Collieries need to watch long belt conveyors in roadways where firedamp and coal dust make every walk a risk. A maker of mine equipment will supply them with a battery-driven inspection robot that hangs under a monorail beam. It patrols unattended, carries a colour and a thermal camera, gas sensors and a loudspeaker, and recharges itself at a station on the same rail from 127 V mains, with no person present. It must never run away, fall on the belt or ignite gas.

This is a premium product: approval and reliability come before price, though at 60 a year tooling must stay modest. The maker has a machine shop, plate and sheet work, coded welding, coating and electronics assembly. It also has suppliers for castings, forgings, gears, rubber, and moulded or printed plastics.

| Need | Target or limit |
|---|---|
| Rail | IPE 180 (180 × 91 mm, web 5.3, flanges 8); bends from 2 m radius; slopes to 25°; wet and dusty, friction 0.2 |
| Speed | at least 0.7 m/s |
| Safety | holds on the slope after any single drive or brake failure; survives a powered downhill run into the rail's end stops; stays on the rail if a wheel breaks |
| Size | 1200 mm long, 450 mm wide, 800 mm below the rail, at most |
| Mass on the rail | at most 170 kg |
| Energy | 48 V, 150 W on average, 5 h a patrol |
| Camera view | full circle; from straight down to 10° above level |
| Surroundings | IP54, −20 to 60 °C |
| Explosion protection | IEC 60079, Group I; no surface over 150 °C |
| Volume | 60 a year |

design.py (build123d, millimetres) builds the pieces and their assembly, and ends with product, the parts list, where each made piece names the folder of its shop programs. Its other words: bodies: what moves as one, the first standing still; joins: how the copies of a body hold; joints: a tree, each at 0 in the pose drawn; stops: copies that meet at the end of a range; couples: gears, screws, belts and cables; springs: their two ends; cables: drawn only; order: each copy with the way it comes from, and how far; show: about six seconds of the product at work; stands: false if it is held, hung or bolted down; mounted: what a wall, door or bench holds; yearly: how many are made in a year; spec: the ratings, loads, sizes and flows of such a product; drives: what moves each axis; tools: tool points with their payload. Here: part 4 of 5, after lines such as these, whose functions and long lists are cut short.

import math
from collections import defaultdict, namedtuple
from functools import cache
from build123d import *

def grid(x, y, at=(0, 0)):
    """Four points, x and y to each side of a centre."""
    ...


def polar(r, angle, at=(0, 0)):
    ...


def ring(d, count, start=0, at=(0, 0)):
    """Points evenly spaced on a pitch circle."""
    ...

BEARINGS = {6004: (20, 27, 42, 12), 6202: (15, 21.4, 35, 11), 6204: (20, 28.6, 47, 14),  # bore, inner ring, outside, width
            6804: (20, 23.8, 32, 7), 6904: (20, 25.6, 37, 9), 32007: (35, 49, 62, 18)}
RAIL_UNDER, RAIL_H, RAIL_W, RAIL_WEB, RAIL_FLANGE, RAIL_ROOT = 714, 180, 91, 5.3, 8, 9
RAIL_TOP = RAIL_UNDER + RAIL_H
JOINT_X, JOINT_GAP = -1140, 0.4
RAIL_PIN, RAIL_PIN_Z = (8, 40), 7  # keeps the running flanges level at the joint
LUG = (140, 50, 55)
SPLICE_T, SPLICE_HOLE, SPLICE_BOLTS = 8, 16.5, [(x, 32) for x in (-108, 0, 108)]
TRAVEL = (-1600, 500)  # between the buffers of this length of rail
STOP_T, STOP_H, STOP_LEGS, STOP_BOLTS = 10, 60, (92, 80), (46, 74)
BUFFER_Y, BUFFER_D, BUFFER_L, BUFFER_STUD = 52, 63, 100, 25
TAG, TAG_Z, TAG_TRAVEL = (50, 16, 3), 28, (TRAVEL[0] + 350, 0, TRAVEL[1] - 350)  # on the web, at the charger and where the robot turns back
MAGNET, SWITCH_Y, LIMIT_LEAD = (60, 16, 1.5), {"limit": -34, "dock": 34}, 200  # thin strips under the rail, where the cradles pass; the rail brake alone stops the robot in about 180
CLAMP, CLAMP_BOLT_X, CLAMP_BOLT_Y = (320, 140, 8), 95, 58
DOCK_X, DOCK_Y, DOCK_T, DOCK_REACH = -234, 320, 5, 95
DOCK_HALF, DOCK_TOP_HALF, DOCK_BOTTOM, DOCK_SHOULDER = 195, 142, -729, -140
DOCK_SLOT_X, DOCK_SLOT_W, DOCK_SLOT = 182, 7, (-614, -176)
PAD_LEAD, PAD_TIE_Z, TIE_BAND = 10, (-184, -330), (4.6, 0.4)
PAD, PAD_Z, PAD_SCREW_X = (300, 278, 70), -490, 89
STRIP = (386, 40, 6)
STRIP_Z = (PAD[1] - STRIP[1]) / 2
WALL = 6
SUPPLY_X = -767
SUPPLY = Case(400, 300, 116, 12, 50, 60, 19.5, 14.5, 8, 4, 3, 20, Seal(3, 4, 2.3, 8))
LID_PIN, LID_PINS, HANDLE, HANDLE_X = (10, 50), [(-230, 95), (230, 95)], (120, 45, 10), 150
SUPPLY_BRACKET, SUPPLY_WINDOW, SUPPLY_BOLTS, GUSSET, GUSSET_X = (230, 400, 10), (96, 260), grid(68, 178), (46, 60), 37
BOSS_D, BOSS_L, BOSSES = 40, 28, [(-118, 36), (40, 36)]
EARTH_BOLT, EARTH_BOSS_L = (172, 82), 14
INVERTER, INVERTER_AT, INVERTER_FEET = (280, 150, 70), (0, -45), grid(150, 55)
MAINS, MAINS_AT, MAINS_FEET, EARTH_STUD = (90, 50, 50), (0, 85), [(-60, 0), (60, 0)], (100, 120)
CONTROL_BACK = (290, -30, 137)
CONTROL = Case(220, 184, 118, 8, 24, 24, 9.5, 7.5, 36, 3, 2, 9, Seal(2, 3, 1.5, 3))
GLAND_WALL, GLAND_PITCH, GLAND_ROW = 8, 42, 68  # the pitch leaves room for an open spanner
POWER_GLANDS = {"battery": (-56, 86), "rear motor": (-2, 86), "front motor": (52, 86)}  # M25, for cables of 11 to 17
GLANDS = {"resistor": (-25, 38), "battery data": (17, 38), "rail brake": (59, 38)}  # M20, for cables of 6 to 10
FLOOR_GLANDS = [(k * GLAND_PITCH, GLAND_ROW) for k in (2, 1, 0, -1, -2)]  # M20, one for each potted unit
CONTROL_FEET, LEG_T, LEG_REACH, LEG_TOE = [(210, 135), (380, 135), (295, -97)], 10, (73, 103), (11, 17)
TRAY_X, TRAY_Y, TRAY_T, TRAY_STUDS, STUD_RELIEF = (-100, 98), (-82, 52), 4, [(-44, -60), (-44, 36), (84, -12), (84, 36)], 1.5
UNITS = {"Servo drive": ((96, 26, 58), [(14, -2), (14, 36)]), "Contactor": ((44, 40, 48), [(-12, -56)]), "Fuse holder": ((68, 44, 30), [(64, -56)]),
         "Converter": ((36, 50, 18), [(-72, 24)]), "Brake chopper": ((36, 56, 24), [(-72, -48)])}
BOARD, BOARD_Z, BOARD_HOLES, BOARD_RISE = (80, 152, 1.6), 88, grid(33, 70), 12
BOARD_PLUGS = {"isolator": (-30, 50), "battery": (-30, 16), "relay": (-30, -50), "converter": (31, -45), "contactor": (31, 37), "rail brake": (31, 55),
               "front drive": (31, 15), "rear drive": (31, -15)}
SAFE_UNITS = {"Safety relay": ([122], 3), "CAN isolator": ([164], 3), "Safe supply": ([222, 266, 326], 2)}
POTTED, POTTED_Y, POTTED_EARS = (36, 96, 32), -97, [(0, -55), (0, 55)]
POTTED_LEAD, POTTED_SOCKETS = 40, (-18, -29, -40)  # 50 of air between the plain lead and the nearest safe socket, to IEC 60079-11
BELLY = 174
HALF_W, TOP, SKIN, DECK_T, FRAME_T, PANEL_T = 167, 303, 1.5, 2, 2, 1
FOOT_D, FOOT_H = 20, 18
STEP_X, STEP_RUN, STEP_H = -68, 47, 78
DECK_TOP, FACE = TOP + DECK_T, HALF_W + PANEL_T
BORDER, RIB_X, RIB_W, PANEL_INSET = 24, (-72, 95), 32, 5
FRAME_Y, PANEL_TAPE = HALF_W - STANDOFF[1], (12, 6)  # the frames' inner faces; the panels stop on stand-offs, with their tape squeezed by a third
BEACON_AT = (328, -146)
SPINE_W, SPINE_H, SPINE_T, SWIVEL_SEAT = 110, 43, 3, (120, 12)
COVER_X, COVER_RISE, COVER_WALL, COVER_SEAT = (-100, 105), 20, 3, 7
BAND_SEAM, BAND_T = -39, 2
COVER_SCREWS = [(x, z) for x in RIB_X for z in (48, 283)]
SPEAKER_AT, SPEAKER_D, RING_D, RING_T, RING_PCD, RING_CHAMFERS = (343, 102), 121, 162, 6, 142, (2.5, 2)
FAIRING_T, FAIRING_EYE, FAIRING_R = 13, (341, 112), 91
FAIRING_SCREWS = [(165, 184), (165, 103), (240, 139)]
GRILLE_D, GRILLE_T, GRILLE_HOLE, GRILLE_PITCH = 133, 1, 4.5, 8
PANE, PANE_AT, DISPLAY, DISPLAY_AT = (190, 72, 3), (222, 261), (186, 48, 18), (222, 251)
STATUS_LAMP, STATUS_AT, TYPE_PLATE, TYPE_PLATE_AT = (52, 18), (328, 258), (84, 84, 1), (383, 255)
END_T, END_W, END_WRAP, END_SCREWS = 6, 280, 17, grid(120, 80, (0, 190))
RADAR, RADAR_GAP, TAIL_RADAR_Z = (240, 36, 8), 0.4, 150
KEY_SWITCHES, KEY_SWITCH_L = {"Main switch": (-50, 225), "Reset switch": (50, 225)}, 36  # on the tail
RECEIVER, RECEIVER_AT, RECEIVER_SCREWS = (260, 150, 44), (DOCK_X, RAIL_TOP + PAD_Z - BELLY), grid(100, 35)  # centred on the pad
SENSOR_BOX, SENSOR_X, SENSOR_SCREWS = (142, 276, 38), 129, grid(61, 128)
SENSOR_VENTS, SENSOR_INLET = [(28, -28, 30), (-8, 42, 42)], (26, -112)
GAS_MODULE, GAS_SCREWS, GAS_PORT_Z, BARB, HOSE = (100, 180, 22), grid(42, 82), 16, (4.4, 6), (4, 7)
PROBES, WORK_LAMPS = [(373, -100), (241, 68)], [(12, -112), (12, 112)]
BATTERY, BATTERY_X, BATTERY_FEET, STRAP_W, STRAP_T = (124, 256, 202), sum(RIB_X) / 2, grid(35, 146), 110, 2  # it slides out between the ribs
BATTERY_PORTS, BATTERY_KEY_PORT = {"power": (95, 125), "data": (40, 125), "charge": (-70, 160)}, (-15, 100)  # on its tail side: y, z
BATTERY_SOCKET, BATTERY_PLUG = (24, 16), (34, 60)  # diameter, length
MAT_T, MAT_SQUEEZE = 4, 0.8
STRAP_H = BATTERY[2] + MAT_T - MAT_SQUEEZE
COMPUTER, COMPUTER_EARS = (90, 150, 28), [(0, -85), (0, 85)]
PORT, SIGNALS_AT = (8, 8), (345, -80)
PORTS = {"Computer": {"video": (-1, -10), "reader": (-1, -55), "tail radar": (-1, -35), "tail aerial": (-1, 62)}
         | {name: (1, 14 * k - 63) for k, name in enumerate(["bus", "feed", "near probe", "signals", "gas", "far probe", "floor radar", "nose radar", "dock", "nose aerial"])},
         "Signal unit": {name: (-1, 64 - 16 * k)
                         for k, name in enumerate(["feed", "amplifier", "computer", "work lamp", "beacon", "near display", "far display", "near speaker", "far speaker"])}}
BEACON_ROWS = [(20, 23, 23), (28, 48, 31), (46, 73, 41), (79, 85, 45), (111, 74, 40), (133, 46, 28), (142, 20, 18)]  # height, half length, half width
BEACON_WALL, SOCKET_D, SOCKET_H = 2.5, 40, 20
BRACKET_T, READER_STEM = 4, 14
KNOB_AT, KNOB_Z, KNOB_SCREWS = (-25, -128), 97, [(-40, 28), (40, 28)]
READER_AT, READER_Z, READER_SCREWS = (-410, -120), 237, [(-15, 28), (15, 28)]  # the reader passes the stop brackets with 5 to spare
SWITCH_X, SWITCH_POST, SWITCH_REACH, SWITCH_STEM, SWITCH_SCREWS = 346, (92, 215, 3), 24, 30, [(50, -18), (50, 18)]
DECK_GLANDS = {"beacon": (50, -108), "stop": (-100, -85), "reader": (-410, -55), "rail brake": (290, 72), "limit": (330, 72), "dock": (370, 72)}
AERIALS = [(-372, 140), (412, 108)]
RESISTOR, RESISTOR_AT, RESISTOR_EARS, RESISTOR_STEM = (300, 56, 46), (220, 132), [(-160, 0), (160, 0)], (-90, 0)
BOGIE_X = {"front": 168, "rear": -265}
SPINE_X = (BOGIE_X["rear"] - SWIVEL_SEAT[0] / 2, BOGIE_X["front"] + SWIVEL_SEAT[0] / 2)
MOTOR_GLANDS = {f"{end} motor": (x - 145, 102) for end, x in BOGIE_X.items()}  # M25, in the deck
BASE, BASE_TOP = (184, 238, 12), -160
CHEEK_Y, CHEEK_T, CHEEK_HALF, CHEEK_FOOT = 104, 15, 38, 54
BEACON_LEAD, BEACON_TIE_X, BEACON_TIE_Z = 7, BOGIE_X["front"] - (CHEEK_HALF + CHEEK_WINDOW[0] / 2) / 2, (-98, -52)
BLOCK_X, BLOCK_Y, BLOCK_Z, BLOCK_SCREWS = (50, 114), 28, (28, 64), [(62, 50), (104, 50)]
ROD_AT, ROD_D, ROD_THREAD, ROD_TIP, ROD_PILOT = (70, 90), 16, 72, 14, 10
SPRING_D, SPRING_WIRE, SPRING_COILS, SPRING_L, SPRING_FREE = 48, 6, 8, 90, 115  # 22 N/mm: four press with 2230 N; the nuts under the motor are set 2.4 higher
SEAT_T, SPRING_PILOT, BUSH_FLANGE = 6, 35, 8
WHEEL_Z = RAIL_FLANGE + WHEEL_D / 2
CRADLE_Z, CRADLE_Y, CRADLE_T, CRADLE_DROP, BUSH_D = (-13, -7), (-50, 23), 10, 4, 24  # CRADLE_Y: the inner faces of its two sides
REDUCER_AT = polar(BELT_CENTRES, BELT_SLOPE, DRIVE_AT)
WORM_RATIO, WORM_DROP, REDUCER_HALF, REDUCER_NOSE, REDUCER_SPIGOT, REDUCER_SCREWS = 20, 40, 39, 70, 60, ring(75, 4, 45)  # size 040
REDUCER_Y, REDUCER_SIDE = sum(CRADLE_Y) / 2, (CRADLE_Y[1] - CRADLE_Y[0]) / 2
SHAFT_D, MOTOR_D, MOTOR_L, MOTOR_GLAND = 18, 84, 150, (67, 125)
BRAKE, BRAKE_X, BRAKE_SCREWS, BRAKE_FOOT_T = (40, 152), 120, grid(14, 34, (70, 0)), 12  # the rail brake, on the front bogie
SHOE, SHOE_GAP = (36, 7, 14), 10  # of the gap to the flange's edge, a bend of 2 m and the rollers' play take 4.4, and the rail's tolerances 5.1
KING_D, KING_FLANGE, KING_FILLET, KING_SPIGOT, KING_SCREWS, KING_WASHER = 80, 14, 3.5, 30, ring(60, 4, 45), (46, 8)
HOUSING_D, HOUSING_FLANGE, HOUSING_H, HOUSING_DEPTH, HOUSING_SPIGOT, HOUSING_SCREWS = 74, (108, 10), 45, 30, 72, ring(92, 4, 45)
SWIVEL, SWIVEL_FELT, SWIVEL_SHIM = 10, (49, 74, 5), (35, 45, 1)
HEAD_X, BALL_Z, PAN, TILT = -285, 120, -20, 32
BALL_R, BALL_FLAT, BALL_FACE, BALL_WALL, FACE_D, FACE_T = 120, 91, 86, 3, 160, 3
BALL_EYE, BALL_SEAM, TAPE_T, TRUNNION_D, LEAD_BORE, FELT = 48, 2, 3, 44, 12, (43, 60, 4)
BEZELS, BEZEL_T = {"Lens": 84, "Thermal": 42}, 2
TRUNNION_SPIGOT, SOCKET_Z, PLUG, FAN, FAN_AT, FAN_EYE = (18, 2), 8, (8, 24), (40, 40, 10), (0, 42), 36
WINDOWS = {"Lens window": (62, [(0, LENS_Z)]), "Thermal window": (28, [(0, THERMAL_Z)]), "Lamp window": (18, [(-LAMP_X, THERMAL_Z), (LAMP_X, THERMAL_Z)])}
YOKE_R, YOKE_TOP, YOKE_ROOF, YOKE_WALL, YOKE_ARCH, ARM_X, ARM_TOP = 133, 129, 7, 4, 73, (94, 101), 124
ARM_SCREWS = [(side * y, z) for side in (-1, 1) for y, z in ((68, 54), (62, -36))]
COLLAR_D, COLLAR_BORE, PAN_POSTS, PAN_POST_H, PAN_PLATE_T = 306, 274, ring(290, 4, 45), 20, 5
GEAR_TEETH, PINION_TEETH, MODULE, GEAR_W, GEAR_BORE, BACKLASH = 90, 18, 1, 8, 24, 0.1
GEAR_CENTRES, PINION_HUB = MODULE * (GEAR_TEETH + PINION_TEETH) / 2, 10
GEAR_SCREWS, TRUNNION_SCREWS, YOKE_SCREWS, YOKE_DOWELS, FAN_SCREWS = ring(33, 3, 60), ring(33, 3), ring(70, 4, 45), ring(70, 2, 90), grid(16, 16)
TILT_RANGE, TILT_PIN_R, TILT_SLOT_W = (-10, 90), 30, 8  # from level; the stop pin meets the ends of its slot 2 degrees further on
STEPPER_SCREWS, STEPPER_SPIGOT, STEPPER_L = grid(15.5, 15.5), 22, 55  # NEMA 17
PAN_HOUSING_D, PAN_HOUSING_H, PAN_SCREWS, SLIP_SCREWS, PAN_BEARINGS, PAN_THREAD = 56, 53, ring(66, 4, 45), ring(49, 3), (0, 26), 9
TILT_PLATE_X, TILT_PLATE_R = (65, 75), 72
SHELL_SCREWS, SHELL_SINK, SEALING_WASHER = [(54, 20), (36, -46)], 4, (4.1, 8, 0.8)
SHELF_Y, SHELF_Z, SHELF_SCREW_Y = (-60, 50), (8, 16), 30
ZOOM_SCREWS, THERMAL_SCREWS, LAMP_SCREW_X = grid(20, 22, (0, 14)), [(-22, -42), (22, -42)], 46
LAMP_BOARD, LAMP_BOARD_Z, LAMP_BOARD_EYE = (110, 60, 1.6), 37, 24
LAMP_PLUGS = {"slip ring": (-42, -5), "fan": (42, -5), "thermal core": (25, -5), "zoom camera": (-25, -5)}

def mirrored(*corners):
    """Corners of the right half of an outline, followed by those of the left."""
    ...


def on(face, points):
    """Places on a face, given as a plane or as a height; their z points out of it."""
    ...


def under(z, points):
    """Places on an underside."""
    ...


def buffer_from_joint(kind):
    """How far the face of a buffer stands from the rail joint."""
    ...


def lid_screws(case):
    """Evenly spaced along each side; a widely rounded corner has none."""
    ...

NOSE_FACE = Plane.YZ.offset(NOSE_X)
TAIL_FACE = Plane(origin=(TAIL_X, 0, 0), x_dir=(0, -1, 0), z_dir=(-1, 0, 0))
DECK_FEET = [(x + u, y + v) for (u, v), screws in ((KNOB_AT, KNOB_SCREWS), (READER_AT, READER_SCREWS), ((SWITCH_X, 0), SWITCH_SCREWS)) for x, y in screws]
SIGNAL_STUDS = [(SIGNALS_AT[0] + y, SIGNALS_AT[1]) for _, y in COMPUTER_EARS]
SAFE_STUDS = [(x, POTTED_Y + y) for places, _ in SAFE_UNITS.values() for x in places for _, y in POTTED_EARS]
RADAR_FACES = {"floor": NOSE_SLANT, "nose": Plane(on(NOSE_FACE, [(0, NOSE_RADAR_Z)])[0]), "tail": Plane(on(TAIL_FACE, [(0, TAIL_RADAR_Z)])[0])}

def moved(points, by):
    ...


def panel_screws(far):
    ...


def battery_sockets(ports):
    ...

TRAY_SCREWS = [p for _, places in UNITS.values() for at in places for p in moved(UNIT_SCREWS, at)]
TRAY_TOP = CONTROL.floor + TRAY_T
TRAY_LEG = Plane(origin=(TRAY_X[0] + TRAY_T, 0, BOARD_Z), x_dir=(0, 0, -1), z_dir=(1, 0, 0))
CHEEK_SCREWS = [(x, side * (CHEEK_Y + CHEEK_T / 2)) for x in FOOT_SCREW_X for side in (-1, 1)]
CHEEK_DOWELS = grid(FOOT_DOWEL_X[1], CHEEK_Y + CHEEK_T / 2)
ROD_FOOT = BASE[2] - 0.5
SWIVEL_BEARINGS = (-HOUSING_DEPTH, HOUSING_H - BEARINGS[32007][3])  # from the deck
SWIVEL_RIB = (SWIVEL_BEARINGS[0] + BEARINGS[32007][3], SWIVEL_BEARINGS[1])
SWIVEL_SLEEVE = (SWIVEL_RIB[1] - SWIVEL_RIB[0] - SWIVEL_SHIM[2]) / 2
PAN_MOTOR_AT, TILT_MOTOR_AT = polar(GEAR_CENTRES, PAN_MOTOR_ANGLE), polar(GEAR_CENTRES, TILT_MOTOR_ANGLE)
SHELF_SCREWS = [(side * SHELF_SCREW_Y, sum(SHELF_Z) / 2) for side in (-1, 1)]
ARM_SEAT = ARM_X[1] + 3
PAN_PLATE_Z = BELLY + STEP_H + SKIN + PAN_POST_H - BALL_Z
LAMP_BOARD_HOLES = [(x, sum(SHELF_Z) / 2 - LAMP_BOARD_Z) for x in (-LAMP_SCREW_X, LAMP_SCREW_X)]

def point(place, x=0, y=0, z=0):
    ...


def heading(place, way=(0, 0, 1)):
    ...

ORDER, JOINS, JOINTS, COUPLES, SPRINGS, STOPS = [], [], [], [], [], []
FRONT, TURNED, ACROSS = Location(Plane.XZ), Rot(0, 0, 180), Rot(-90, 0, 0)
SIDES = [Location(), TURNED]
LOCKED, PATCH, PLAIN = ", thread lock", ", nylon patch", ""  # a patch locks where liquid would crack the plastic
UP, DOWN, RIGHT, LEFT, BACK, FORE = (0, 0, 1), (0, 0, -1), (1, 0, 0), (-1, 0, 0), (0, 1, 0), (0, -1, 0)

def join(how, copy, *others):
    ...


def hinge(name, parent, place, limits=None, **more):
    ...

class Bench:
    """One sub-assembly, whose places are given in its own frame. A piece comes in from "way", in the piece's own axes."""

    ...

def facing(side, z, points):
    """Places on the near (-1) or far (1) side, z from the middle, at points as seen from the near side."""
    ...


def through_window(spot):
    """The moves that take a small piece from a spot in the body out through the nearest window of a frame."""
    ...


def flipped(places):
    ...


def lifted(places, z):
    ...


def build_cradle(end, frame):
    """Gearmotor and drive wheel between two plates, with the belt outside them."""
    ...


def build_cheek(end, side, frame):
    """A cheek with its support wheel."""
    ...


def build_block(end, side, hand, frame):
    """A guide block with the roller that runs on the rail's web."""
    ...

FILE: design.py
def build_bogie(end):
    frame, body, slide = Pos(BOGIE_X[end], 0, RAIL_UNDER), f"{end} bogie", f"{end} cradle"
    sole, deck, seat = BASE_TOP - BASE[2], BELLY + DECK_TOP - RAIL_UNDER, CRADLE_Z[0] - BUSH_FLANGE - SPRING_L
    # The swivel has no stop: the rail steers it, by 6 degrees in a bend of 2 m, and holds it still on this straight
    hinge(body, "robot", frame * Pos(0, 0, deck + HOUSING_H / 2), [-SWIVEL, SWIVEL])
    # The tyre on the rail ends the cradle's rise; as it wears, the cradle follows by up to 3
    JOINTS.append({"name": slide, "type": "slide", "on": body, "moves": slide, "at": point(frame, z=CRADLE_Z[0]), "axis": UP, "range": [-CRADLE_DROP, 0]})

    swivel = Bench(f"{end} swivel", "robot", frame)
    housing = swivel.put("Swivel housing", Pos(0, 0, deck))
    pairs = [swivel.bearing(32007, Pos(0, 0, deck + SWIVEL_BEARINGS[0]), body, "robot", DOWN)]
    for name, z in (("Swivel sleeve", SWIVEL_RIB[0]), ("Swivel shims", SWIVEL_RIB[0] + SWIVEL_SLEEVE), ("Swivel sleeve", SWIVEL_RIB[1] - SWIVEL_SLEEVE)):
        swivel.put(name, Pos(0, 0, deck + z), UP, 80, body)
    pairs.append(swivel.bearing(32007, Pos(0, 0, deck + SWIVEL_BEARINGS[1]), body, "robot", UP))
    swivel.put("King ring", Pos(0, 0, deck + HOUSING_H), UP, 20, body)
    swivel.put("Swivel felt", Pos(0, 0, deck + HOUSING_H), UP, 20)  # squeezed by a fifth under the king pin's flange
    pin = swivel.put("King pin", Pos(0, 0, sole), UP, 100, body)  # pressed in with the lower cone backed up
    join("press", pin, *[inner for inner, _ in pairs])
    join("press", housing, *[outer for _, outer in pairs])
    swivel.put("King washer", under(deck - HOUSING_DEPTH, [(0, 0)]), UP, 20, body)
    swivel.screws("Cap", 12, 30, under(deck - HOUSING_DEPTH - KING_WASHER[1], [(0, 0)]), body)

    bogie = Bench(f"{end} trolley", body, frame)
    base = bogie.put("Bogie base", Pos(0, 0, BASE_TOP))
    bogie.dowels(base, on(BASE_TOP, CHEEK_DOWELS), 6)
    bogie.take(swivel, DOWN, 40)
    bogie.screws("Cap", 8, 25, on(BASE_TOP, KING_SCREWS))
    rods = grid(*ROD_AT)
    for k, at in enumerate(rods, 1):
        rod = Bench(f"{end} rod {k} with nut", body, frame * Pos(*at))
        rod.put("Spring rod", Pos(0, 0, BASE_TOP - ROD_FOOT))
        rod.put("Nyloc nut M16", under(seat - SEAT_T, [(0, 0)]), UP, 70)
        bogie.take(rod, UP, 40)
    bogie.put("Rod washer", under(sole, rods), UP, 20)
    bogie.screws("Cap", 6, 16, under(sole - 1.6, rods))
    bogie.put("Spring seat", on(seat - SEAT_T, rods), UP, 180)
    for copy, (x, y) in zip(bogie.put("Drive spring", on(seat, rods), UP, 170), rods):
        SPRINGS.append({"copy": copy, "from": [body, point(frame, x, y, seat)], "to": [slide, point(frame, x, y, seat + SPRING_L)]})
    cradle, motor, heel, tread = build_cradle(end, frame * TURNED)  # the motors point to the tail
    bogie.take(cradle, UP, 220)
    STOPS.extend([{"joint": slide, "at": -CRADLE_DROP, "between": [heel, base]}, {"joint": slide, "at": 0, "between": [tread, "Long rail-1"]}])
    blocks = {}
    for side, turn in zip(("near", "far"), SIDES):
        cheek = build_cheek(end, side, frame * turn)
        for hand in ("right", "left"):
            block, blocks[side, hand] = build_block(end, side, hand, frame * turn)
            cheek.take(block, BACK, 30)
        cheek.screws("Cap", 8, 30, facing(-1, CHEEK_Y + CHEEK_T, mirrored(*BLOCK_SCREWS)))
        bogie.take(cheek, path=[[0, 0, 14], [140 * v for v in heading(turn, FORE)]])
    bogie.screws("Cap", 8, 25, under(sole, CHEEK_SCREWS))
    if end == "front":
        shoes = [("Brake shoe", body, Pos(BRAKE_X, side * ((RAIL_W + SHOE[1]) / 2 + SHOE_GAP))) for side in (-1, 1)]
        bogie.unit([("Rail brake", body, Location()), *shoes], RIGHT, 120)
        bogie.screws("Cap", 8, 25, under(sole, BRAKE_SCREWS))
    return bogie, motor, blocks


def build_stepper(name, carrier, frame, phase):
    """A stepper with its pinion; the set screw bears on the shaft's flat."""
    bench, spun = Bench(f"{name} with pinion", name, frame), Rot(0, 0, phase)
    motor = bench.unit([("Stepper", carrier, Location()), ("Stepper rotor", name, spun)])
    pinion = bench.put("Pinion", spun * Pos(0, 0, -21), DOWN, 30)
    bench.put("Set screw, thread lock", spun * Pos(6, 0, -21 + GEAR_W + PINION_HUB / 2) * Rot(0, 90, 0), UP, 30)
    hinge(name, carrier, frame)
    return bench, motor, pinion


HEAD = Pos(HEAD_X, 0, BALL_Z)
YOKE = HEAD * Rot(0, 0, PAN)
BALL = YOKE * Rot(TILT, 0, 0)
TRUNNION = Pos(ARM_X[0], 0, 0) * Rot(0, -90, 0)
GEAR_RATIO = GEAR_TEETH / PINION_TEETH

def build_pan():
    plate_top, low = PAN_PLATE_Z + PAN_PLATE_T, PAN_PLATE_Z - 5
    hinge("pan", "robot", HEAD * Pos(0, 0, low + 19), [-180, 180])  # on its slip ring it turns without end
    spindle = Bench("pan spindle with gear", "pan", YOKE * Pos(0, 0, YOKE_TOP))
    shaft = spindle.put("Pan spindle", Location())
    gear = spindle.put("Gear", Pos(0, 0, 8), UP, 80)
    spindle.screws("Button", 4, 14, on(8 + GEAR_W, GEAR_SCREWS))
    spindle.dowels(shaft, under(0, YOKE_DOWELS), 8)
    join("press", shaft, spindle.bearing(6004, Pos(0, 0, low - YOKE_TOP + PAN_BEARINGS[0]), "pan", "robot")[0])
    pan = Bench("pan unit", "robot", HEAD)
    pan.put("Pan housing", Pos(0, 0, low))
    pan.put("Pan plate", Pos(0, 0, PAN_PLATE_Z), UP, 80)
    pan.screws("Button", 4, 10, on(plate_top, PAN_SCREWS))
    stepper, motor, pinion = build_stepper("pan motor", "robot", HEAD * Pos(*PAN_MOTOR_AT, plate_top), 10)
    pan.take(stepper, UP, 80)
    pan.screws("Button", 3, 10, under(PAN_PLATE_Z, moved(STEPPER_SCREWS, PAN_MOTOR_AT)))
    pan.take(spindle, DOWN, 90)
    pan.put("Pan sleeve", Pos(0, 0, low + PAN_BEARINGS[0] + BEARINGS[6004][3]), UP, 60, "pan")
    join("press", shaft, pan.bearing(6004, Pos(0, 0, low + PAN_BEARINGS[1]), "pan", "robot")[0])
    pan.put("Lock nut", Pos(0, 0, low + PAN_BEARINGS[1] + BEARINGS[6004][3]), UP, 40, "pan")  # drawn tight from above with a KM4 socket, 38 across, and thread lock
    top = Pos(0, 0, low + PAN_HOUSING_H)
    slip = Bench("slip ring with sleeve", "pan", HEAD * top)
    rotor = slip.unit([("Slip ring", "robot", Location()), ("Slip rotor", "pan", Location())])[1]
    join("press", slip.put("Rotor sleeve", Pos(0, 0, -16), DOWN, 20), rotor, shaft)
    pan.take(slip, UP, 40)
    pan.screws("Cap", 3, 8, on(low + PAN_HOUSING_H + 3, SLIP_SCREWS))
    COUPLES.append({"follows": "pan motor", "drive": "pan", "ratio": -GEAR_RATIO, "between": [pinion, gear]})
    return pan, motor


def build_ball():
    hinge("tilt", "pan", YOKE * Rot(0, 90, 0), [end - TILT for end in TILT_RANGE])
    plate_at, t = Location(Plane.YZ.offset(TILT_PLATE_X[0])), TILT_PLATE_X[1] - TILT_PLATE_X[0]
    ball, sockets = Bench("camera ball", "tilt", BALL), []
    ball.put("Camera shelf", Pos(0, 0, SHELF_Z[0]))
    ball.put("Zoom camera", Pos(0, 0, SHELF_Z[0]), DOWN, 40)
    ball.screws("Cap", 3, 12, on(SHELF_Z[1], ZOOM_SCREWS))
    ball.put("Thermal core", Pos(0, 0, SHELF_Z[1]), UP, 40)
    ball.screws("Cap", 3, 8, on(SHELF_Z[1] + 3, THERMAL_SCREWS))
    board_at = FRONT * Pos(0, LAMP_BOARD_Z, -SHELF_Y[0])
    board = ball.put("Lamp board", board_at, UP, 60)
    ball.screws("Cap", 3, 8, [board_at * p for p in on(LAMP_BOARD[2], LAMP_BOARD_HOLES)])
    join("glue", board, *ball.put("Lamp lens", facing(-1, LAMP_BOARD[2] - SHELF_Y[0], WINDOWS["Lamp window"][1]), UP, 30))
    for name, turn in zip(("Motor plate", "Plain plate"), SIDES):
        side, stub = Bench(f"{name.lower()} of the ball", "tilt", BALL * turn), Bench(f"trunnion of {name.lower()}", "pan", YOKE * turn * TRUNNION)
        plate = side.put(name, plate_at)
        trunnion = stub.put("Trunnion" if name == "Motor plate" else "Plain trunnion", Location())
        sockets.append(stub.put("Ball socket", Pos(0, 0, SOCKET_Z), UP, 30))
        join("glue", trunnion, sockets[-1])
        if name == "Motor plate":
            stepper, motor, pinion = build_stepper("tilt motor", "tilt", BALL * Pos(TILT_PLATE_X[0], *TILT_MOTOR_AT) * Rot(0, -90, 0), TILT + 10)
            side.take(stepper, LEFT, 40)
            side.screws("Button", 3, 14, [plate_at * p for p in on(t, moved(STEPPER_SCREWS, TILT_MOTOR_AT))])
            gear = stub.put("Gear", Pos(0, 0, 8), UP, 40)
            stub.screws("Button", 4, 14, on(8 + GEAR_W, GEAR_SCREWS))
            COUPLES.append({"follows": "tilt motor", "drive": "tilt", "ratio": -GEAR_RATIO, "between": [pinion, gear]})
            side.dowels(plate, [plate_at * Pos(-TILT_PIN_R, 0, t)], 8)
        else:
            fan_at = plate_at * under(0, [FAN_AT])[0]
            side.put("Fan", fan_at, UP, 20)
            side.screws("Cap", 3, 16, [fan_at * p for p in on(FAN[2], FAN_SCREWS)], lock=PATCH)
        join("press", trunnion, stub.bearing(6804, Pos(0, 0, ARM_X[0] - TILT_PLATE_X[1]), "pan", "tilt")[0])
        ball.take(side, heading(turn, RIGHT), 90)
        ball.screws("Button", 4, 20, [turn * plate_at * p for p in on(t, SHELF_SCREWS)])
        ball.take(stub, heading(turn, RIGHT), 40)
    face = Bench("ball face", "tilt", BALL)
    shell = face.put("Ball front", Location())
    mask = face.put("Face plate", FRONT * Pos(0, 0, BALL_FACE - FACE_T), UP, 20)
    join("glue", shell, mask)
    for name, (_, places) in WINDOWS.items():
        panes = face.put(name, facing(-1, BALL_FACE - FACE_T, places), UP, 20)
        join("glue", shell, *panes)
        join("glue", mask, *panes)  # sealant fills the gap round each window, so no water stands in it
    for kind in BEZELS:
        join("glue", mask, *face.put(f"{kind} bezel", facing(-1, BALL_FACE, WINDOWS[f"{kind} window"][1]), UP, 20))
    ball.take(face, FORE, 120)
    back = Bench("ball back with tape", "tilt", BALL)
    join("glue", back.put("Ball back", Location()), *back.put("Seam tape", [FRONT * Pos(0, 0, -BALL_SEAM) * turn for turn in SIDES], UP, 20))
    ball.take(back, BACK, 120)
    seats = [turn * p for turn in SIDES for p in on(Plane.YZ.offset(BALL_FLAT - SHELL_SINK), mirrored(*SHELL_SCREWS))]
    ball.put("Sealing washer", seats, UP, 20)
    ball.screws("Button", 4, 20, lifted(seats, SEALING_WASHER[2]), lock=PATCH)
    ball.put("Felt ring", [BALL.inverse() * YOKE * turn * TRUNNION for turn in SIDES], DOWN, 20, "pan")  # squeezed by a quarter between ball and arm
    return ball, motor, sockets


BODY = Pos(0, 0, BELLY)
CONTROL_AT = BODY * Pos(*CONTROL_BACK) * TURNED * FRONT
GLAND_AT = {name: on(Plane.YZ.offset(CONTROL.length / 2), [at])[0] for name, at in (POWER_GLANDS | GLANDS).items()}
BAY = Pos(BATTERY_X, 0, SKIN + FOOT_H + STRAP_T)
BATTERY_AT = BAY * Pos(0, 0, MAT_T - MAT_SQUEEZE)
ELECTRONICS_AT = {"Computer": BAY * Pos(0, 0, STRAP_H + STRAP_T), "Signal unit": under(TOP, [SIGNALS_AT])[0] * Rot(0, 0, 90)}


def weld_case(bench, case, kind, right_end, right_t):
    """Four walls on a floor, under a flange."""
    floor = bench.put(f"{kind} floor", Location())
    sides = bench.put(f"{kind} side", [turn * FRONT * Pos(0, case.floor, case.width / 2 - WALL) for turn in SIDES], BACK, 60)
    ends = [bench.put(name, Location(Plane.YZ.offset(x)) * Pos(0, case.floor), BACK, 160) for name, x in ((f"{kind} end", -case.length / 2), (right_end, case.length / 2 - right_t))]
    for wall in sides + ends:
        join("weld", wall, floor, *(ends if wall in sides else []))
    return floor, sides, ends


def build_control_box():
    """The open box: its lid goes on in the body, when the leads are on their terminals."""
    box = Bench("control box", "robot", CONTROL_AT)
    floor, sides, ends = weld_case(box, CONTROL, "Control", "Gland wall", GLAND_WALL)
    join("weld", box.put("Control flange", Pos(0, 0, CONTROL.floor + CONTROL.height), UP, 30), *sides, *ends)
    legs = [Pos(x, y, SKIN) * Rot(0, 0, -math.copysign(90, y)) * FRONT * Pos(0, 0, -LEG_T / 2) for x, y in CONTROL_FEET]
    join("weld", sides[0], *box.put("Control leg", [CONTROL_AT.inverse() * BODY * leg for leg in legs], FORE, 30))
    join("weld", floor, *box.put("Weld stud", on(CONTROL.floor, TRAY_STUDS), UP, 140))
    box.put("Power gland", [GLAND_AT[name] for name in POWER_GLANDS], UP, 50)
    box.put("Box gland", [GLAND_AT[name] for name in GLANDS] + under(0, FLOOR_GLANDS), UP, 50)
    tray = Bench("control tray", "robot", CONTROL_AT)
    tray.put("Control tray", Location())
    for name, (_, places) in UNITS.items():
        tray.put(name, on(TRAY_TOP, places), UP, 140)
    tray.screws("Countersunk", 4, 10, under(CONTROL.floor, TRAY_SCREWS))
    tray.put("Board spacer", on(TRAY_LEG, BOARD_HOLES), UP, 20)
    tray.screws("Cap", 3, 8, flipped(on(TRAY_LEG.offset(-TRAY_T), BOARD_HOLES)))
    tray.put("Control board", Location(TRAY_LEG.offset(BOARD_RISE)), UP, 30)
    tray.screws("Cap", 3, 8, on(TRAY_LEG.offset(BOARD_RISE + BOARD[2]), BOARD_HOLES))
    box.take(tray, UP, 140)
    box.put("Nyloc nut M5", on(TRAY_TOP, TRAY_STUDS), UP, 140)
    return box


def build_side(side):
    """A side panel with all that it carries."""
    word = "Near" if side < 0 else "Far"

    def flat(z, t=0, at=(0, 0)):
        return FRONT * Pos(*at, z if side < 0 else -z - t)

    out = UP if side < 0 else DOWN
    bench, top = Bench(f"{word.lower()} side", "robot", BODY), FACE + FAIRING_T
    panel = bench.put(f"{word} panel", flat(HALF_W, PANEL_T))
    join("glue", panel, bench.put("Panel tape", flat(HALF_W - PANEL_TAPE[1], PANEL_TAPE[1]), UP if out == DOWN else DOWN, 20))
    bench.put(f"{word} fairing", flat(FACE), out, 30)
    bench.screws("Button", 4, 20, facing(side, top, FAIRING_SCREWS), lock=PLAIN)
    bench.put("Nyloc nut M4", flipped(facing(side, HALF_W, FAIRING_SCREWS)), UP, 20)
    bench.put("Loudspeaker", facing(side, HALF_W, [SPEAKER_AT]), DOWN, 30)
    bench.put("Grille", facing(side, top - GRILLE_T, [SPEAKER_AT]), UP, 20)
    bench.put("Speaker ring", facing(side, top, [SPEAKER_AT]), UP, 20)
    bench.screws("Button", 4, 25, facing(side, top + RING_T, ring(RING_PCD, 4, 0, SPEAKER_AT)), lock=PATCH)
    for name, at in (("Display pane", PANE_AT), ("Status lamp", STATUS_AT), ("Type plate", TYPE_PLATE_AT)):
        join("glue", panel, *bench.put(name, facing(side, FACE, [at]), UP, 30))  # on elastic sealant, drawn without its thickness
    join("glue", panel, *bench.put("Display", facing(side, HALF_W, [DISPLAY_AT]), DOWN, 50))
    if side < 0:
        bench.put("Receiver", facing(side, FACE, [RECEIVER_AT]), UP, 40)
        bench.screws("Button", 6, 12, flipped(facing(side, HALF_W, moved(RECEIVER_SCREWS, RECEIVER_AT))))
    cover = Bench(f"{word.lower()} middle cover", "robot", BODY)
    shell = cover.put(f"{word} cover", flat(FACE))
    join("glue", shell, *[cover.put(name, flat(FACE + COVER_RISE, BAND_T), out, 20) for name in ("Long band", "Short band")])
    return bench, cover


def build_deck():
    """The deck, welded upside down to its spine and cross members."""
    spine = Bench("spine with seats", "robot", BODY * Pos(0, 0, TOP))
    channel = spine.put("Spine", Location())
    seats = spine.put("Swivel seat", on(-SWIVEL_SEAT[1], [(x, 0) for x in BOGIE_X.values()]), UP, 30)
    join("weld", channel, *seats)
    deck = Bench("deck with spine", "robot", BODY * Pos(0, 0, TOP))
    plate = deck.put("Deck", Location())
    join("press", plate, *deck.put("Clinch nut M6", under(0, DECK_FEET + moved(RESISTOR_EARS, RESISTOR_AT)), UP, 20), *deck.put("Clinch stud", under(DECK_T, SIGNAL_STUDS), DOWN, 20))
    deck.take(spine, DOWN, 30)
    members = deck.put("Cross member", [Pos(x, 0, 0) * turn * Location(Plane.YZ) for x, turn in zip(SPINE_X[::-1], SIDES)], FORE, 60)
    join("weld", plate, channel, *members)
    for member, seat in zip(members, seats):
        join("weld", member, channel, seat)
    return deck, plate, members


def fit_deck(deck):
    """All that stands on the deck or hangs under it."""
    deck.put("Power gland", on(DECK_TOP, MOTOR_GLANDS.values()), UP, 20)
    deck.put("Power gland nut", under(TOP, MOTOR_GLANDS.values()), UP, 50, then=through_window)
    deck.put("Deck gland", on(DECK_TOP, DECK_GLANDS.values()), UP, 20)
    deck.put("Gland nut", under(TOP, DECK_GLANDS.values()), UP, 50, then=through_window)
    deck.put("Aerial", on(DECK_TOP, AERIALS), UP, 20)
    deck.put("Brake resistor", Pos(*RESISTOR_AT, DECK_TOP), UP, 30)
    deck.screws("Button", 6, 12, on(DECK_TOP + 3, moved(RESISTOR_EARS, RESISTOR_AT)))
    deck.put("Stem nut", under(TOP, AERIALS + moved([RESISTOR_STEM], RESISTOR_AT)), UP, 50)
    deck.put("Knob bracket", Pos(*KNOB_AT, DECK_TOP), UP, 30)
    deck.put("Reader post", Pos(*READER_AT, DECK_TOP), UP, 30)
    deck.put("Switch post", Pos(SWITCH_X, 0, DECK_TOP), UP, 30)
    deck.screws("Button", 6, 12, on(DECK_TOP + BRACKET_T, DECK_FEET[:4]) + on(DECK_TOP + SWITCH_POST[2], DECK_FEET[4:]))
    for name, y in SWITCH_Y.items():
        deck.put(f"{name.title()} switch", Pos(SWITCH_X, y, DECK_TOP + SWITCH_POST[1]), UP, 40)
        deck.put("Stem nut", under(DECK_TOP + SWITCH_POST[1] - SWITCH_POST[2], [(SWITCH_X, y)]), UP, 40)
    deck.put("Signal unit", ELECTRONICS_AT["Signal unit"], path=[[0, 0, -60], [-40, 0, 0], [0, -200, 0]])
    deck.put("Nyloc nut M4", under(TOP - 3, SIGNAL_STUDS), UP, 40, then=through_window)
    knob = FRONT * Pos(KNOB_AT[0], DECK_TOP + KNOB_Z, -KNOB_AT[1])
    deck.put("Stop button", knob, UP, 50)
    deck.put("Button nut", flipped([knob * Pos(0, 0, -BRACKET_T)]), UP, 50)
    reader = FRONT * Pos(READER_AT[0], DECK_TOP + READER_Z, -READER_AT[1])
    deck.put("Tag reader", flipped([reader * Pos(0, 0, -BRACKET_T)]), UP, 30)
    deck.put("Stem nut", reader, UP, 30)
    motors, blocks = [], {}
    for end, x in BOGIE_X.items():
        bogie, motor, blocks[end] = build_bogie(end)
        motors += motor
        deck.take(bogie, UP, 350)
        deck.screws("Cap", 8, 25, under(TOP - SWIVEL_SEAT[1], moved(HOUSING_SCREWS, (x, 0))), then=through_window)
    return motors, blocks


def build_robot():
    robot = Bench("the robot", "robot", BODY)
    hull = robot.put("Hull", Location())
    battery_feet = moved(BATTERY_FEET, (BATTERY_X, 0))
    outside = under(0, moved(SENSOR_SCREWS, (SENSOR_X, 0))) + on(NOSE_FACE, END_SCREWS) + on(TAIL_FACE, END_SCREWS)
    join("press", hull, *robot.put("Clinch nut M4", flipped(lifted(outside, -SKIN)), UP, 20, then=(0, 0, 320)))
    join("weld", hull, *robot.put("Battery post", on(SKIN, battery_feet), UP, 320))
    for stud in robot.put("Weld stud", on(SKIN, SAFE_STUDS), UP, 320):
        join("weld", stud, hull)
    frames = []
    for name, side in (("Near frame", -1), ("Far frame", 1)):
        frame = Bench(name.lower() + " with stand-offs", "robot", BODY)
        frames.append(frame.put(name, FRONT * Pos(0, 0, FRAME_Y if side < 0 else -FRAME_Y - FRAME_T)))
        join("press", frames[-1], *frame.put("Stand-off", facing(side, FRAME_Y, panel_screws(side > 0) + COVER_SCREWS), DOWN, 20))
        robot.take(frame, (0, side, 0), 60)
    deck, plate, members = build_deck()
    robot.take(deck, UP, 80)
    join("weld", hull, plate)
    for frame in frames:  # stitched all round, and the seams sealed before the coat
        join("weld", frame, hull, plate, *members)
    travel_motors, blocks = fit_deck(robot)

    robot.put("Grommet", [Pos(SENSOR_X, 0, 0), *flipped([Location(face) for face in RADAR_FACES.values()])], DOWN, 20)
    for name, at in KEY_SWITCHES.items():
        robot.put(name, on(TAIL_FACE, [at]), UP, 50)
    robot.put("Button nut", flipped(on(TAIL_FACE.offset(-SKIN), KEY_SWITCHES.values())), UP, 50)
    for name, (places, _) in SAFE_UNITS.items():
        robot.put(name, on(SKIN, [(x, POTTED_Y) for x in places]), UP, 40, then=through_window)
    robot.put("Nyloc nut M5", on(SKIN + 3, SAFE_STUDS), UP, 50)
    robot.put("Probe", under(0, PROBES), UP, 20)
    robot.put("Work lamp", under(0, WORK_LAMPS), UP, 20)
    robot.put("Stem nut", on(SKIN, PROBES + WORK_LAMPS), UP, 30)

    posts = moved(PAN_POSTS, (HEAD_X, 0))
    robot.put("Collar", Pos(HEAD_X, 0, STEP_H - SKIN), DOWN, 100)
    join("glue", hull, robot.put("Pan felt", Pos(HEAD_X, 0, STEP_H + SKIN), UP, 60, then=(0, 260, 0)))
    robot.put("Pan spacer", on(STEP_H + SKIN, posts), UP, 60)
    robot.screws("Button", 5, 12, under(STEP_H - SKIN, posts))
    pan, pan_motor = build_pan()
    robot.take(pan, path=[[0, 0, 50], [0, 340, 0]])
    robot.screws("Button", 5, 12, on(STEP_H + SKIN + PAN_POST_H + PAN_PLATE_T, posts))

    robot.take(build_control_box(), path=[[0, 0, BORDER], [0, 340, 0]])
    robot.screws("Button", 6, 12, under(0, CONTROL_FEET))
    joint = BODY.inverse() * CONTROL_AT * Pos(0, 0, CONTROL.floor + CONTROL.height + CONTROL.flange)
    robot.put("Control seal", joint * Pos(0, 0, -CONTROL.seal.depth), UP, 80)
    robot.put("Control lid", joint, path=[[0, 10, 0], [0, 0, BORDER], [0, 80, 0]])
    robot.screws("Cap", 8, 16, [joint * p for p in on(CONTROL.lid, lid_screws(CONTROL))], lock=PATCH, then=through_window)

    beacon = Bench("beacon", "robot", BODY * Pos(*BEACON_AT, DECK_TOP))
    socket = beacon.put("Beacon socket", Location())
    join("glue", socket, beacon.put("Flasher", Pos(0, 0, SOCKET_H), UP, 40))
    join("glue", beacon.put("Beacon lens", Location(), UP, 130), socket, beacon.put("Elbow gland", Pos(0, 0, BEACON_ROWS[-1][0]), UP, 20))
    robot.take(beacon, UP, 40)
    robot.screws("Cap", 8, 20, under(TOP, [BEACON_AT]), then=(0, -60, -120))
    ties = [Pos(BEACON_TIE_X, -CHEEK_Y - CHEEK_T, RAIL_UNDER - BELLY + z) for z in BEACON_TIE_Z]
    join("tie", "Cheek-1", *robot.put("Beacon tie", ties, body="front bogie", in_place="tied"))

    tray = Bench("battery tray with mat", "robot", BODY * BAY)
    join("glue", tray.put("Battery tray", Pos(0, 0, -STRAP_T)), tray.put("Battery mat", Location(), UP, 40))
    robot.take(tray, path=[[0, 0, 15], [0, 340, 0]])
    battery = robot.put("Battery", BATTERY_AT, BACK, 340)
    join("press", battery, *robot.put("Battery plug", [BATTERY_AT * socket for socket in battery_sockets(BATTERY_PORTS.values())], UP, 30, then=through_window))
    shelf = Bench("computer on its shelf", "robot", BODY * BAY)
    join("press", shelf.put("Computer shelf", TURNED), *shelf.put("Clinch stud", on(STRAP_H, COMPUTER_EARS), DOWN, 20))
    shelf.put("Computer", Pos(0, 0, STRAP_H + STRAP_T), UP, 30)
    shelf.put("Nyloc nut M4", on(STRAP_H + STRAP_T + 3, COMPUTER_EARS), UP, 40)
    robot.take(shelf, FORE, 300)
    robot.put("Battery strap", BAY, BACK, 100)
    for side in (-1, 1):
        robot.screws("Cap", 6, 16, on(BAY.position.Z + STRAP_T, [(x, y) for x, y in battery_feet if y * side > 0]), then=(0, side * 60, 0))

    sensors = Bench("sensor box", "robot", BODY * Pos(SENSOR_X, 0, 0))
    sensors.put("Sensor box", Location())
    inlet = sensors.put("Gas inlet", under(-SENSOR_BOX[2], [SENSOR_INLET]), UP, 20)
    sensors.put("Stem nut", on(COVER_WALL - SENSOR_BOX[2], [SENSOR_INLET]), UP, 50)
    module = sensors.put("Gas module", Pos(0, 0, COVER_WALL + 8 - SENSOR_BOX[2]), UP, 50)
    sensors.put("Tapping screw", on(COVER_WALL + 10 - SENSOR_BOX[2], GAS_SCREWS), UP, 40)
    join("press", sensors.put("Gas hose", Pos(*SENSOR_INLET, 10 - SENSOR_BOX[2]), in_place="threaded"), module, *inlet)
    robot.take(sensors, DOWN, 40)
    robot.screws("Cap", 4, 40, under(3 - SENSOR_BOX[2], moved(SENSOR_SCREWS, (SENSOR_X, 0))), lock=PATCH)
    ends = {"Nose cover": (Location(), NOSE_FACE, RIGHT, {"floor": "Radar", "nose": "Nose radar"}), "Tail cover": (Location(TAIL_FACE), TAIL_FACE, LEFT, {"tail": "Radar"})}
    for name, (place, face, way, radars) in ends.items():
        cover = Bench(name.lower() + " with radar", "robot", BODY)
        join("glue", cover.put(name, place), *[cover.put(radar, Location(RADAR_FACES[seat].offset(RADAR_GAP)), DOWN, 20) for seat, radar in radars.items()])
        robot.take(cover, way, 80)
        robot.screws("Button", 4, 12, on(face.offset(END_T), END_SCREWS), lock=PATCH)
    for side in (-1, 1):
        panel, cover = build_side(side)
        robot.take(panel, (0, side, 0), 80)
        robot.screws("Button", 4, 8, facing(side, FACE, panel_screws(side > 0)), lock=PATCH)
        robot.take(cover, (0, side, 0), 80)
        robot.screws("Button", 4, 14, facing(side, FACE + COVER_SEAT, COVER_SCREWS), lock=PATCH)

    head = BODY.inverse() * YOKE
    robot.put("Yoke", head, DOWN, 150, "pan")
    roof = [head * p for p in under(YOKE_TOP - YOKE_ROOF, YOKE_SCREWS)]
    robot.put("Washer M5", roof, UP, 20, "pan")
    robot.screws("Button", 5, 14, lifted(roof, 1), "pan", PATCH)
    ball, tilt_motor, sockets = build_ball()
    robot.take(ball, DOWN, 260)
    robot.screws("Cap", 4, 14, [head * turn * TRUNNION * p for turn in SIDES for p in under(ARM_X[0] - ARM_X[1], TRUNNION_SCREWS)], "pan", PATCH)
    for socket, turn in zip(sockets, SIDES):
        join("press", socket, robot.put("Ball plug", head * turn * TRUNNION * Pos(0, 0, SOCKET_Z), DOWN, 30, "pan"))
    robot.put("Arm cover", [head * turn for turn in SIDES], RIGHT, 20, "pan", then=(0, 0, -260))
    robot.put("Tapping screw", [head * turn * p for turn in SIDES for p in on(Plane.YZ.offset(ARM_SEAT), ARM_SCREWS)], UP, 40, "pan")
    return robot, travel_motors, pan_motor, tilt_motor, blocks


SUPPLY_AT = Pos(SUPPLY_X, 0, RAIL_TOP + CLAMP[2] + SUPPLY_BRACKET[2])
DOCK = Pos(DOCK_X, 0, RAIL_TOP)


def build_supply():
    box, level = Bench("supply box", "track", SUPPLY_AT), SUPPLY.floor
    floor, sides, ends = weld_case(box, SUPPLY, "Supply", "Supply end", WALL)
    earth = [turn * FRONT * Pos(EARTH_BOLT[0], EARTH_BOLT[1] + level, SUPPLY.width / 2) for turn in SIDES] + on(level, [EARTH_STUD])
    for turn, side in zip(SIDES, sides):
        for gusset in box.put("Supply gusset", [turn * Pos(x + WALL / 2, -SUPPLY.width / 2, level) * Rot(0, 0, -90) * FRONT for x in (-GUSSET_X, GUSSET_X)], RIGHT, 60):
            join("weld", gusset, floor, side)
    for wall, place in zip([*sides, floor], earth):
        join("weld", wall, box.put("Earth boss", place, UP, 150))
    end_face = Plane.YZ.offset(SUPPLY.length / 2)
    faces = [[TURNED * p for p in on(end_face, [(-y, z + level) for y, z in BOSSES])], on(end_face, moved(BOSSES, (0, level)))]
    for end, places in zip(ends, faces):
        join("weld", end, *box.put("Gland boss", places, UP, 30))
    feet = moved(INVERTER_FEET, INVERTER_AT) + moved(MAINS_FEET, MAINS_AT)
    join("weld", floor, *box.put("Supply foot", on(level, feet), UP, 150))
    flange = box.put("Supply flange", Pos(0, 0, level + SUPPLY.height), UP, 30)
    join("weld", flange, *sides, *ends)
    join("press", flange, *box.put("Lid pin", on(level + SUPPLY.height, LID_PINS), UP, 30))
    spare, *used = lifted(faces[0] + faces[1], BOSS_L)
    box.put("Blind gland", spare, UP, 20)
    box.put("Box gland", used, UP, 20)
    box.put("Washer M8", lifted(earth, EARTH_BOSS_L), UP, 150)
    box.screws("Hex", 8, 12, lifted(earth, EARTH_BOSS_L + 1.6), lock=PATCH)
    box.put("Inverter", Pos(*INVERTER_AT, level + FOOT_H), UP, 160)
    box.put("Mains block", Pos(*MAINS_AT, level + FOOT_H), UP, 160)
    box.screws("Cap", 6, 16, on(level + FOOT_H + 3, feet))
    joint = level + SUPPLY.height + SUPPLY.flange
    box.put("Supply seal", Pos(0, 0, joint - SUPPLY.seal.depth), UP, 30)
    lid = Bench("supply lid with handles", "track", SUPPLY_AT * Pos(0, 0, joint))
    join("weld", lid.put("Supply lid", Location()), *lid.put("Lid handle", on(SUPPLY.lid, [(-HANDLE_X, 0), (HANDLE_X, 0)]), UP, 20))
    box.take(lid, UP, 50)
    box.screws("Countersunk", 10, 30, on(joint + SUPPLY.lid, lid_screws(SUPPLY)), lock=PATCH)
    return box


def build_all():
    JOINTS.append({"name": "travel", "type": "slide", "on": "track", "moves": "robot", "at": [0, 0, RAIL_UNDER + RAIL_FLANGE], "axis": RIGHT, "range": TRAVEL})
    site, joint = Bench("site", "track", Location()), Pos(JOINT_X, 0, RAIL_UNDER)
    long = site.put("Long rail", joint)
    join("press", long, site.put("Rail pin", joint * Pos(RAIL_PIN[1] / 2, 0, RAIL_PIN_Z) * Rot(0, -90, 0), UP, 30))
    short = site.put("Short rail", joint * TURNED, RIGHT, 50)
    for x in (READER_AT[0] + travel for travel in TAG_TRAVEL):
        join("glue", long if x > JOINT_X else short, *site.put("Rail tag", facing(-1, RAIL_WEB / 2, [(x, RAIL_UNDER + TAG_Z)]), UP, 60))
    trips = [("limit", TRAVEL[0] + LIMIT_LEAD), ("dock", 0), ("limit", TRAVEL[1] - LIMIT_LEAD)]
    join("glue", long, *site.put("Rail magnet", under(RAIL_UNDER, [(SWITCH_X + travel, SWITCH_Y[name]) for name, travel in trips]), UP, 20))
    lugs = joint * Pos(0, 0, RAIL_H)
    site.put("Splice plate", [lugs * turn * FRONT * Pos(0, 0, LUG[1] / 2) for turn in SIDES], UP, 60)
    site.screws("Hex", 16, 90, [lugs * p for p in facing(-1, LUG[1] / 2 + SPLICE_T, SPLICE_BOLTS)], lock=PLAIN)
    site.put("Nyloc nut M16", [lugs * p for p in facing(1, LUG[1] / 2 + SPLICE_T, SPLICE_BOLTS)], UP, 40)
    robot, travel_motors, pan_motor, tilt_motor, blocks = build_robot()
    site.take(robot, RIGHT, 1600)  # with the spring nuts run down, hoisted by slings through the cheeks' windows

    for kind, turn, limit, block in (("long", SIDES[0], TRAVEL[1], blocks["front"]["near", "right"]), ("short", SIDES[1], TRAVEL[0], blocks["rear"]["far", "right"])):
        face = joint * turn * Pos(buffer_from_joint(kind) + BUFFER_L, 0, WHEEL_Z)
        brackets = [face * roll * Pos(0, RAIL_WEB / 2, 0) for roll in (Rot(180, 0, 0), Location())]
        site.put("Stop bracket", brackets, BACK, 80)
        bolts = [(x, 0) for x in STOP_BOLTS]
        site.screws("Hex", 10, 40, [face * p for p in facing(-1, RAIL_WEB / 2 + STOP_T, bolts)], lock=PLAIN)
        site.put("Nyloc nut M10", [face * p for p in facing(1, RAIL_WEB / 2 + STOP_T, bolts)], UP, 60)
        studs = [face * Pos(0, y, 0) * Rot(0, -90, 0) for y in (-BUFFER_Y, BUFFER_Y)]
        STOPS.append({"joint": "travel", "at": limit, "between": [block, site.put("Buffer", studs, UP, 30)[0]]})
        site.put("Nyloc nut M10", flipped(lifted(studs, -STOP_T)), UP, 100)

    for x in (SUPPLY_X, DOCK_X):
        clamp = Pos(x, 0, RAIL_TOP)
        site.put("Clamp plate", clamp, UP, 40)
        site.put("Clamp jaw", [clamp * turn for turn in SIDES], BACK, 60)
        site.screws("Hex", 10, 30, [clamp * p for p in on(CLAMP[2], [(0, -CLAMP_BOLT_Y), (0, CLAMP_BOLT_Y)])])
    site.put("Supply bracket", SUPPLY_AT * Pos(0, 0, -SUPPLY_BRACKET[2]), UP, 40)
    site.screws("Countersunk", 10, 40, [SUPPLY_AT * p for p in on(0, grid(CLAMP_BOLT_X, CLAMP_BOLT_Y))])
    site.take(build_supply(), UP, 60)
    site.put("Washer M12", [SUPPLY_AT * p for p in under(-SUPPLY_BRACKET[2], SUPPLY_BOLTS)], UP, 30)
    site.screws("Hex", 12, 40, [SUPPLY_AT * p for p in under(-SUPPLY_BRACKET[2] - 2.5, SUPPLY_BOLTS)], lock=PLAIN)
    for side in (-1, 1):
        site.put("Nyloc nut M12", [SUPPLY_AT * p for p in on(SUPPLY.floor, [(x, y) for x, y in SUPPLY_BOLTS if y * side > 0])], UP, 30, then=(0, side * 100, 0))

    pad = Bench("pad with strips", "track", DOCK * FRONT * Pos(0, PAD_Z, DOCK_Y - DOCK_T - STRIP[2]))
    pad.put("Charging pad", Location())
    pad.put("Pad strip", on(0, [(0, -STRIP_Z), (0, STRIP_Z)]), UP, 20)
    pad.screws("Button", 6, 16, on(STRIP[2], grid(PAD_SCREW_X, STRIP_Z)), lock=PATCH)
    charger = Bench("charger", "track", DOCK)
    frame = charger.put("Dock frame", Location())
    charger.take(pad, BACK, 30)
    clamps = facing(-1, DOCK_Y, grid(DOCK_SLOT_X, STRIP_Z, (0, PAD_Z)))
    charger.put("Washer M6", clamps, UP, 20)
    charger.screws("Cap", 6, 14, lifted(clamps, 1.6), lock=PATCH)
    join("tie", frame, *charger.put("Pad tie", [Pos(-DOCK_HALF, DOCK_T / 2 - DOCK_Y, z) * Rot(0, 0, -90) for z in PAD_TIE_Z], in_place="tied"))
    site.take(charger, FORE, 450)
    bolts = [DOCK * p for p in on(CLAMP[2] + DOCK_T, grid(CLAMP_BOLT_X, CLAMP_BOLT_Y))]
    site.put("Washer M10", bolts, UP, 30)
    site.screws("Hex", 10, 35, lifted(bolts, 2))
    ORDER.extend(site.steps)
    return travel_motors, pan_motor, tilt_motor


TRAVEL_MOTORS, PAN_MOTOR, TILT_MOTOR = build_all()


# ---------------------------------------------------------------- Wiring

def run(body, frame, *points):
    return [(body, point(frame, *p)) for p in points]


def cable(d, route, finish="black rubber"):
    """A lead that curves freely through its points; a point may bring its direction."""
    spots = [Vector(p) for _, p, *_ in route]
    legs = [(b - a).normalized() for a, b in zip(spots, spots[1:])]
    ways = [(a + b).normalized() for a, b in zip(legs[:1] + legs, legs + legs[-1:])]
    return {"d": d, "finish": finish,
            "through": [[body, [round(v, 2) for v in p], [round(v, 3) for v in (given or [way])[0]]] for (body, p, *given), way in zip(route, ways)]}

def laid(d, route, finish="black rubber", then=()):
    """A lead in straight runs, with a bend of 3.2 diameters' radius in each corner; then: the points of a free end."""
    spots, r = [Vector(p) for _, p in route], 3.2 * d
    legs = [(b - a).normalized() for a, b in zip(spots, spots[1:])]
    way = [(route[0][0], spots[0], legs[0])]
    for (body, _), corner, a, b in zip(route[1:], spots[1:], legs, legs[1:]):
        angle = a.get_angle(b)
        if angle < 2:
            way.append((body, corner, a))
        else:
            centre, normal, steps = corner + (b - a).normalized() * r / math.cos(math.radians(angle / 2)), a.cross(b).normalized(), math.ceil(angle / 46)
            ahead = [a.rotate(Axis((0, 0, 0), normal), angle * k / steps) for k in range(steps + 1)]
            way += [(body, centre + along.cross(normal) * r, along) for along in ahead]
    return cable(d, [*way, (route[-1][0], spots[-1], legs[-1]), *then], finish)


def inside(*points):
    return run("robot", BODY, *points)


def boxed(*points):
    return run("robot", CONTROL_AT, *points)


def bridge(first, second, z):
    """From one terminal in the box up to the height z, and down to another."""
    return boxed(first, (*first[:2], z), (*second[:2], z), second)


def terminal(name, x, y, k=0):
    """A place on the top of a unit in the box."""
    size, places = UNITS[name]
    return places[k][0] + x, places[k][1] + y, TRAY_TOP + size[2]


def out_of_box(name):
    return run("robot", CONTROL_AT * GLAND_AT[name], (0, 0, -4), (0, 0, 20))


def up_through_deck(name):
    return inside(*[(*(DECK_GLANDS | MOTOR_GLANDS)[name], DECK_TOP + z) for z in (-4, 20)])


def to_motor(end):
    gland = (-REDUCER_AT[0] - REDUCER_NOSE - MOTOR_GLAND[1], MOTOR_GLAND[0] - REDUCER_Y, REDUCER_AT[1] - WORM_DROP)
    frame = Pos(BOGIE_X[end], 0, RAIL_UNDER) * Pos(*gland)
    return up_through_deck(f"{end} motor") + inside((*MOTOR_GLANDS[f"{end} motor"], DECK_TOP + 62)) + run(f"{end} cradle", frame, (0, 84, 0), (0, 0, 0))


def port(unit, name, out):
    """A lead from a socket to its first corner."""
    side, y = PORTS[unit][name]
    return run("robot", BODY * ELECTRONICS_AT[unit], *[(side * (COMPUTER[0] / 2 + PORT[1] + reach), y, COMPUTER[2] / 2) for reach in (0, out)])


def computer(name, out=20):
    return port("Computer", name, out)


def signals(name, out=28):
    return port("Signal unit", name, out)


def into_battery(name, out):
    """From a lead's last corner into its plug; the loop before it lets the plug be drawn."""
    back = BATTERY_PLUG[1] - BATTERY_SOCKET[1]
    return run("robot", BODY * BATTERY_AT * battery_sockets([BATTERY_PORTS[name]])[0], (0, 0, back + out), (0, 0, back))


def to_potted(gland, name, k=0):
    """Out through a gland in the box's floor, and down to a potted unit."""
    at, x, y = FLOOR_GLANDS[gland], SAFE_UNITS[name][0][k], POTTED_Y + POTTED_LEAD
    return boxed((*at, 4), (*at, -48), (at[0], at[1] - 36, -48)) + inside((x, y, 66), (x, y, SKIN + POTTED[2] + PORT[1]))


def safe(name, socket, z, k=0):
    """From a safe socket up to the height z."""
    at = SAFE_UNITS[name][0][k], POTTED_Y + POTTED_SOCKETS[socket]
    return inside((*at, SKIN + POTTED[2] + PORT[1]), (*at, z))


def to_tail(name, socket, z, k=0):
    """The safe leads pass the battery on the near side, and the plain ones on the far side."""
    return safe(name, socket, z, k) + inside((88, -147, z), (-62, -147, z))


def to_slip_ring(angle, z):
    at = polar(5, angle, (HEAD_X, 0))
    return inside((*at, z), (*at, 178.5))


def to_pan_motor(y):
    return inside((HEAD_X + 60, PAN_MOTOR_AT[1] + y, 145), (HEAD_X + 21, PAN_MOTOR_AT[1] + y, 145))


def to_key(name):
    return run("robot", BODY * Location(TAIL_FACE), *[(*KEY_SWITCHES[name], -KEY_SWITCH_L - out) for out in (30, 0)])


def to_radar(name):
    return run("robot", BODY * Location(RADAR_FACES[name]), (0, 0, -22), (0, 0, 2 + RADAR_GAP))


def to_switch(name, z):
    """From a corner at the height z up through the deck."""
    top = DECK_TOP + SWITCH_POST[1] - SWITCH_STEM
    return inside((*DECK_GLANDS[name], z)) + up_through_deck(name) + inside((*DECK_GLANDS[name], DECK_TOP + 45), *[(SWITCH_X, SWITCH_Y[name], top - low) for low in (40, 0)])


def supply_gland(side, k):
    """Out through a gland, from the inverter (0) or the mains block (1)."""
    y, z = BOSSES[k]
    start = [(INVERTER[0] / 2, y + 20)] if k == 0 else [(MAINS[0] / 2, MAINS_AT[1]), (110, MAINS_AT[1] - 15)]
    return in_supply(*[(side * x, across, z) for x, across in start + [(SUPPLY.length / 2 + out, y) for out in (-34, -8, 25, 58)]])


def in_supply(*points):
    return run("track", SUPPLY_AT * Pos(0, 0, SUPPLY.floor), *points)


def through_yoke(side):
    """From the slip ring down the spindle, along the roof's groove, and down one arm to its plug."""
    way = [(-1, 1.7, 184.5), (-3, 1.7, 150), (-3, 1.7, 137), (-0.4, 1.7, 129.9), (6, 1.7, 127.2), (42, 1.7, 127.2), (56, 1, 123), (70, 0, 113), (86, 0, 107), (100, 0, 106),
           (113, 0, 93), (120, 0, 40), (121, 0, 11), (118, 0, 3), (ARM_X[0] - SOCKET_Z + PLUG[1], 0, 0)]
    return run("pan", YOKE, *[(side * x, side * y, z) for x, y, z in way])


def from_socket(side):
    """The first two points of a lead that leaves a trunnion's socket inside the ball."""
    return run("pan", YOKE, (side * 70, 0, 0), (side * 63, 0, 0))


def site_run(*points):
    return run("track", Pos(0, 0, RAIL_TOP), *points)


def plug(name, out=24):
    """A lead from the control board to its first corner."""
    return run("robot", CONTROL_AT * Location(TRAY_LEG), *[(*BOARD_PLUGS[name], BOARD_RISE + BOARD[2] + reach) for reach in (0, out)])


def lamp_plug(name):
    x, y = LAMP_PLUGS[name]
    return x, SHELF_Y[0], LAMP_BOARD_Z + y
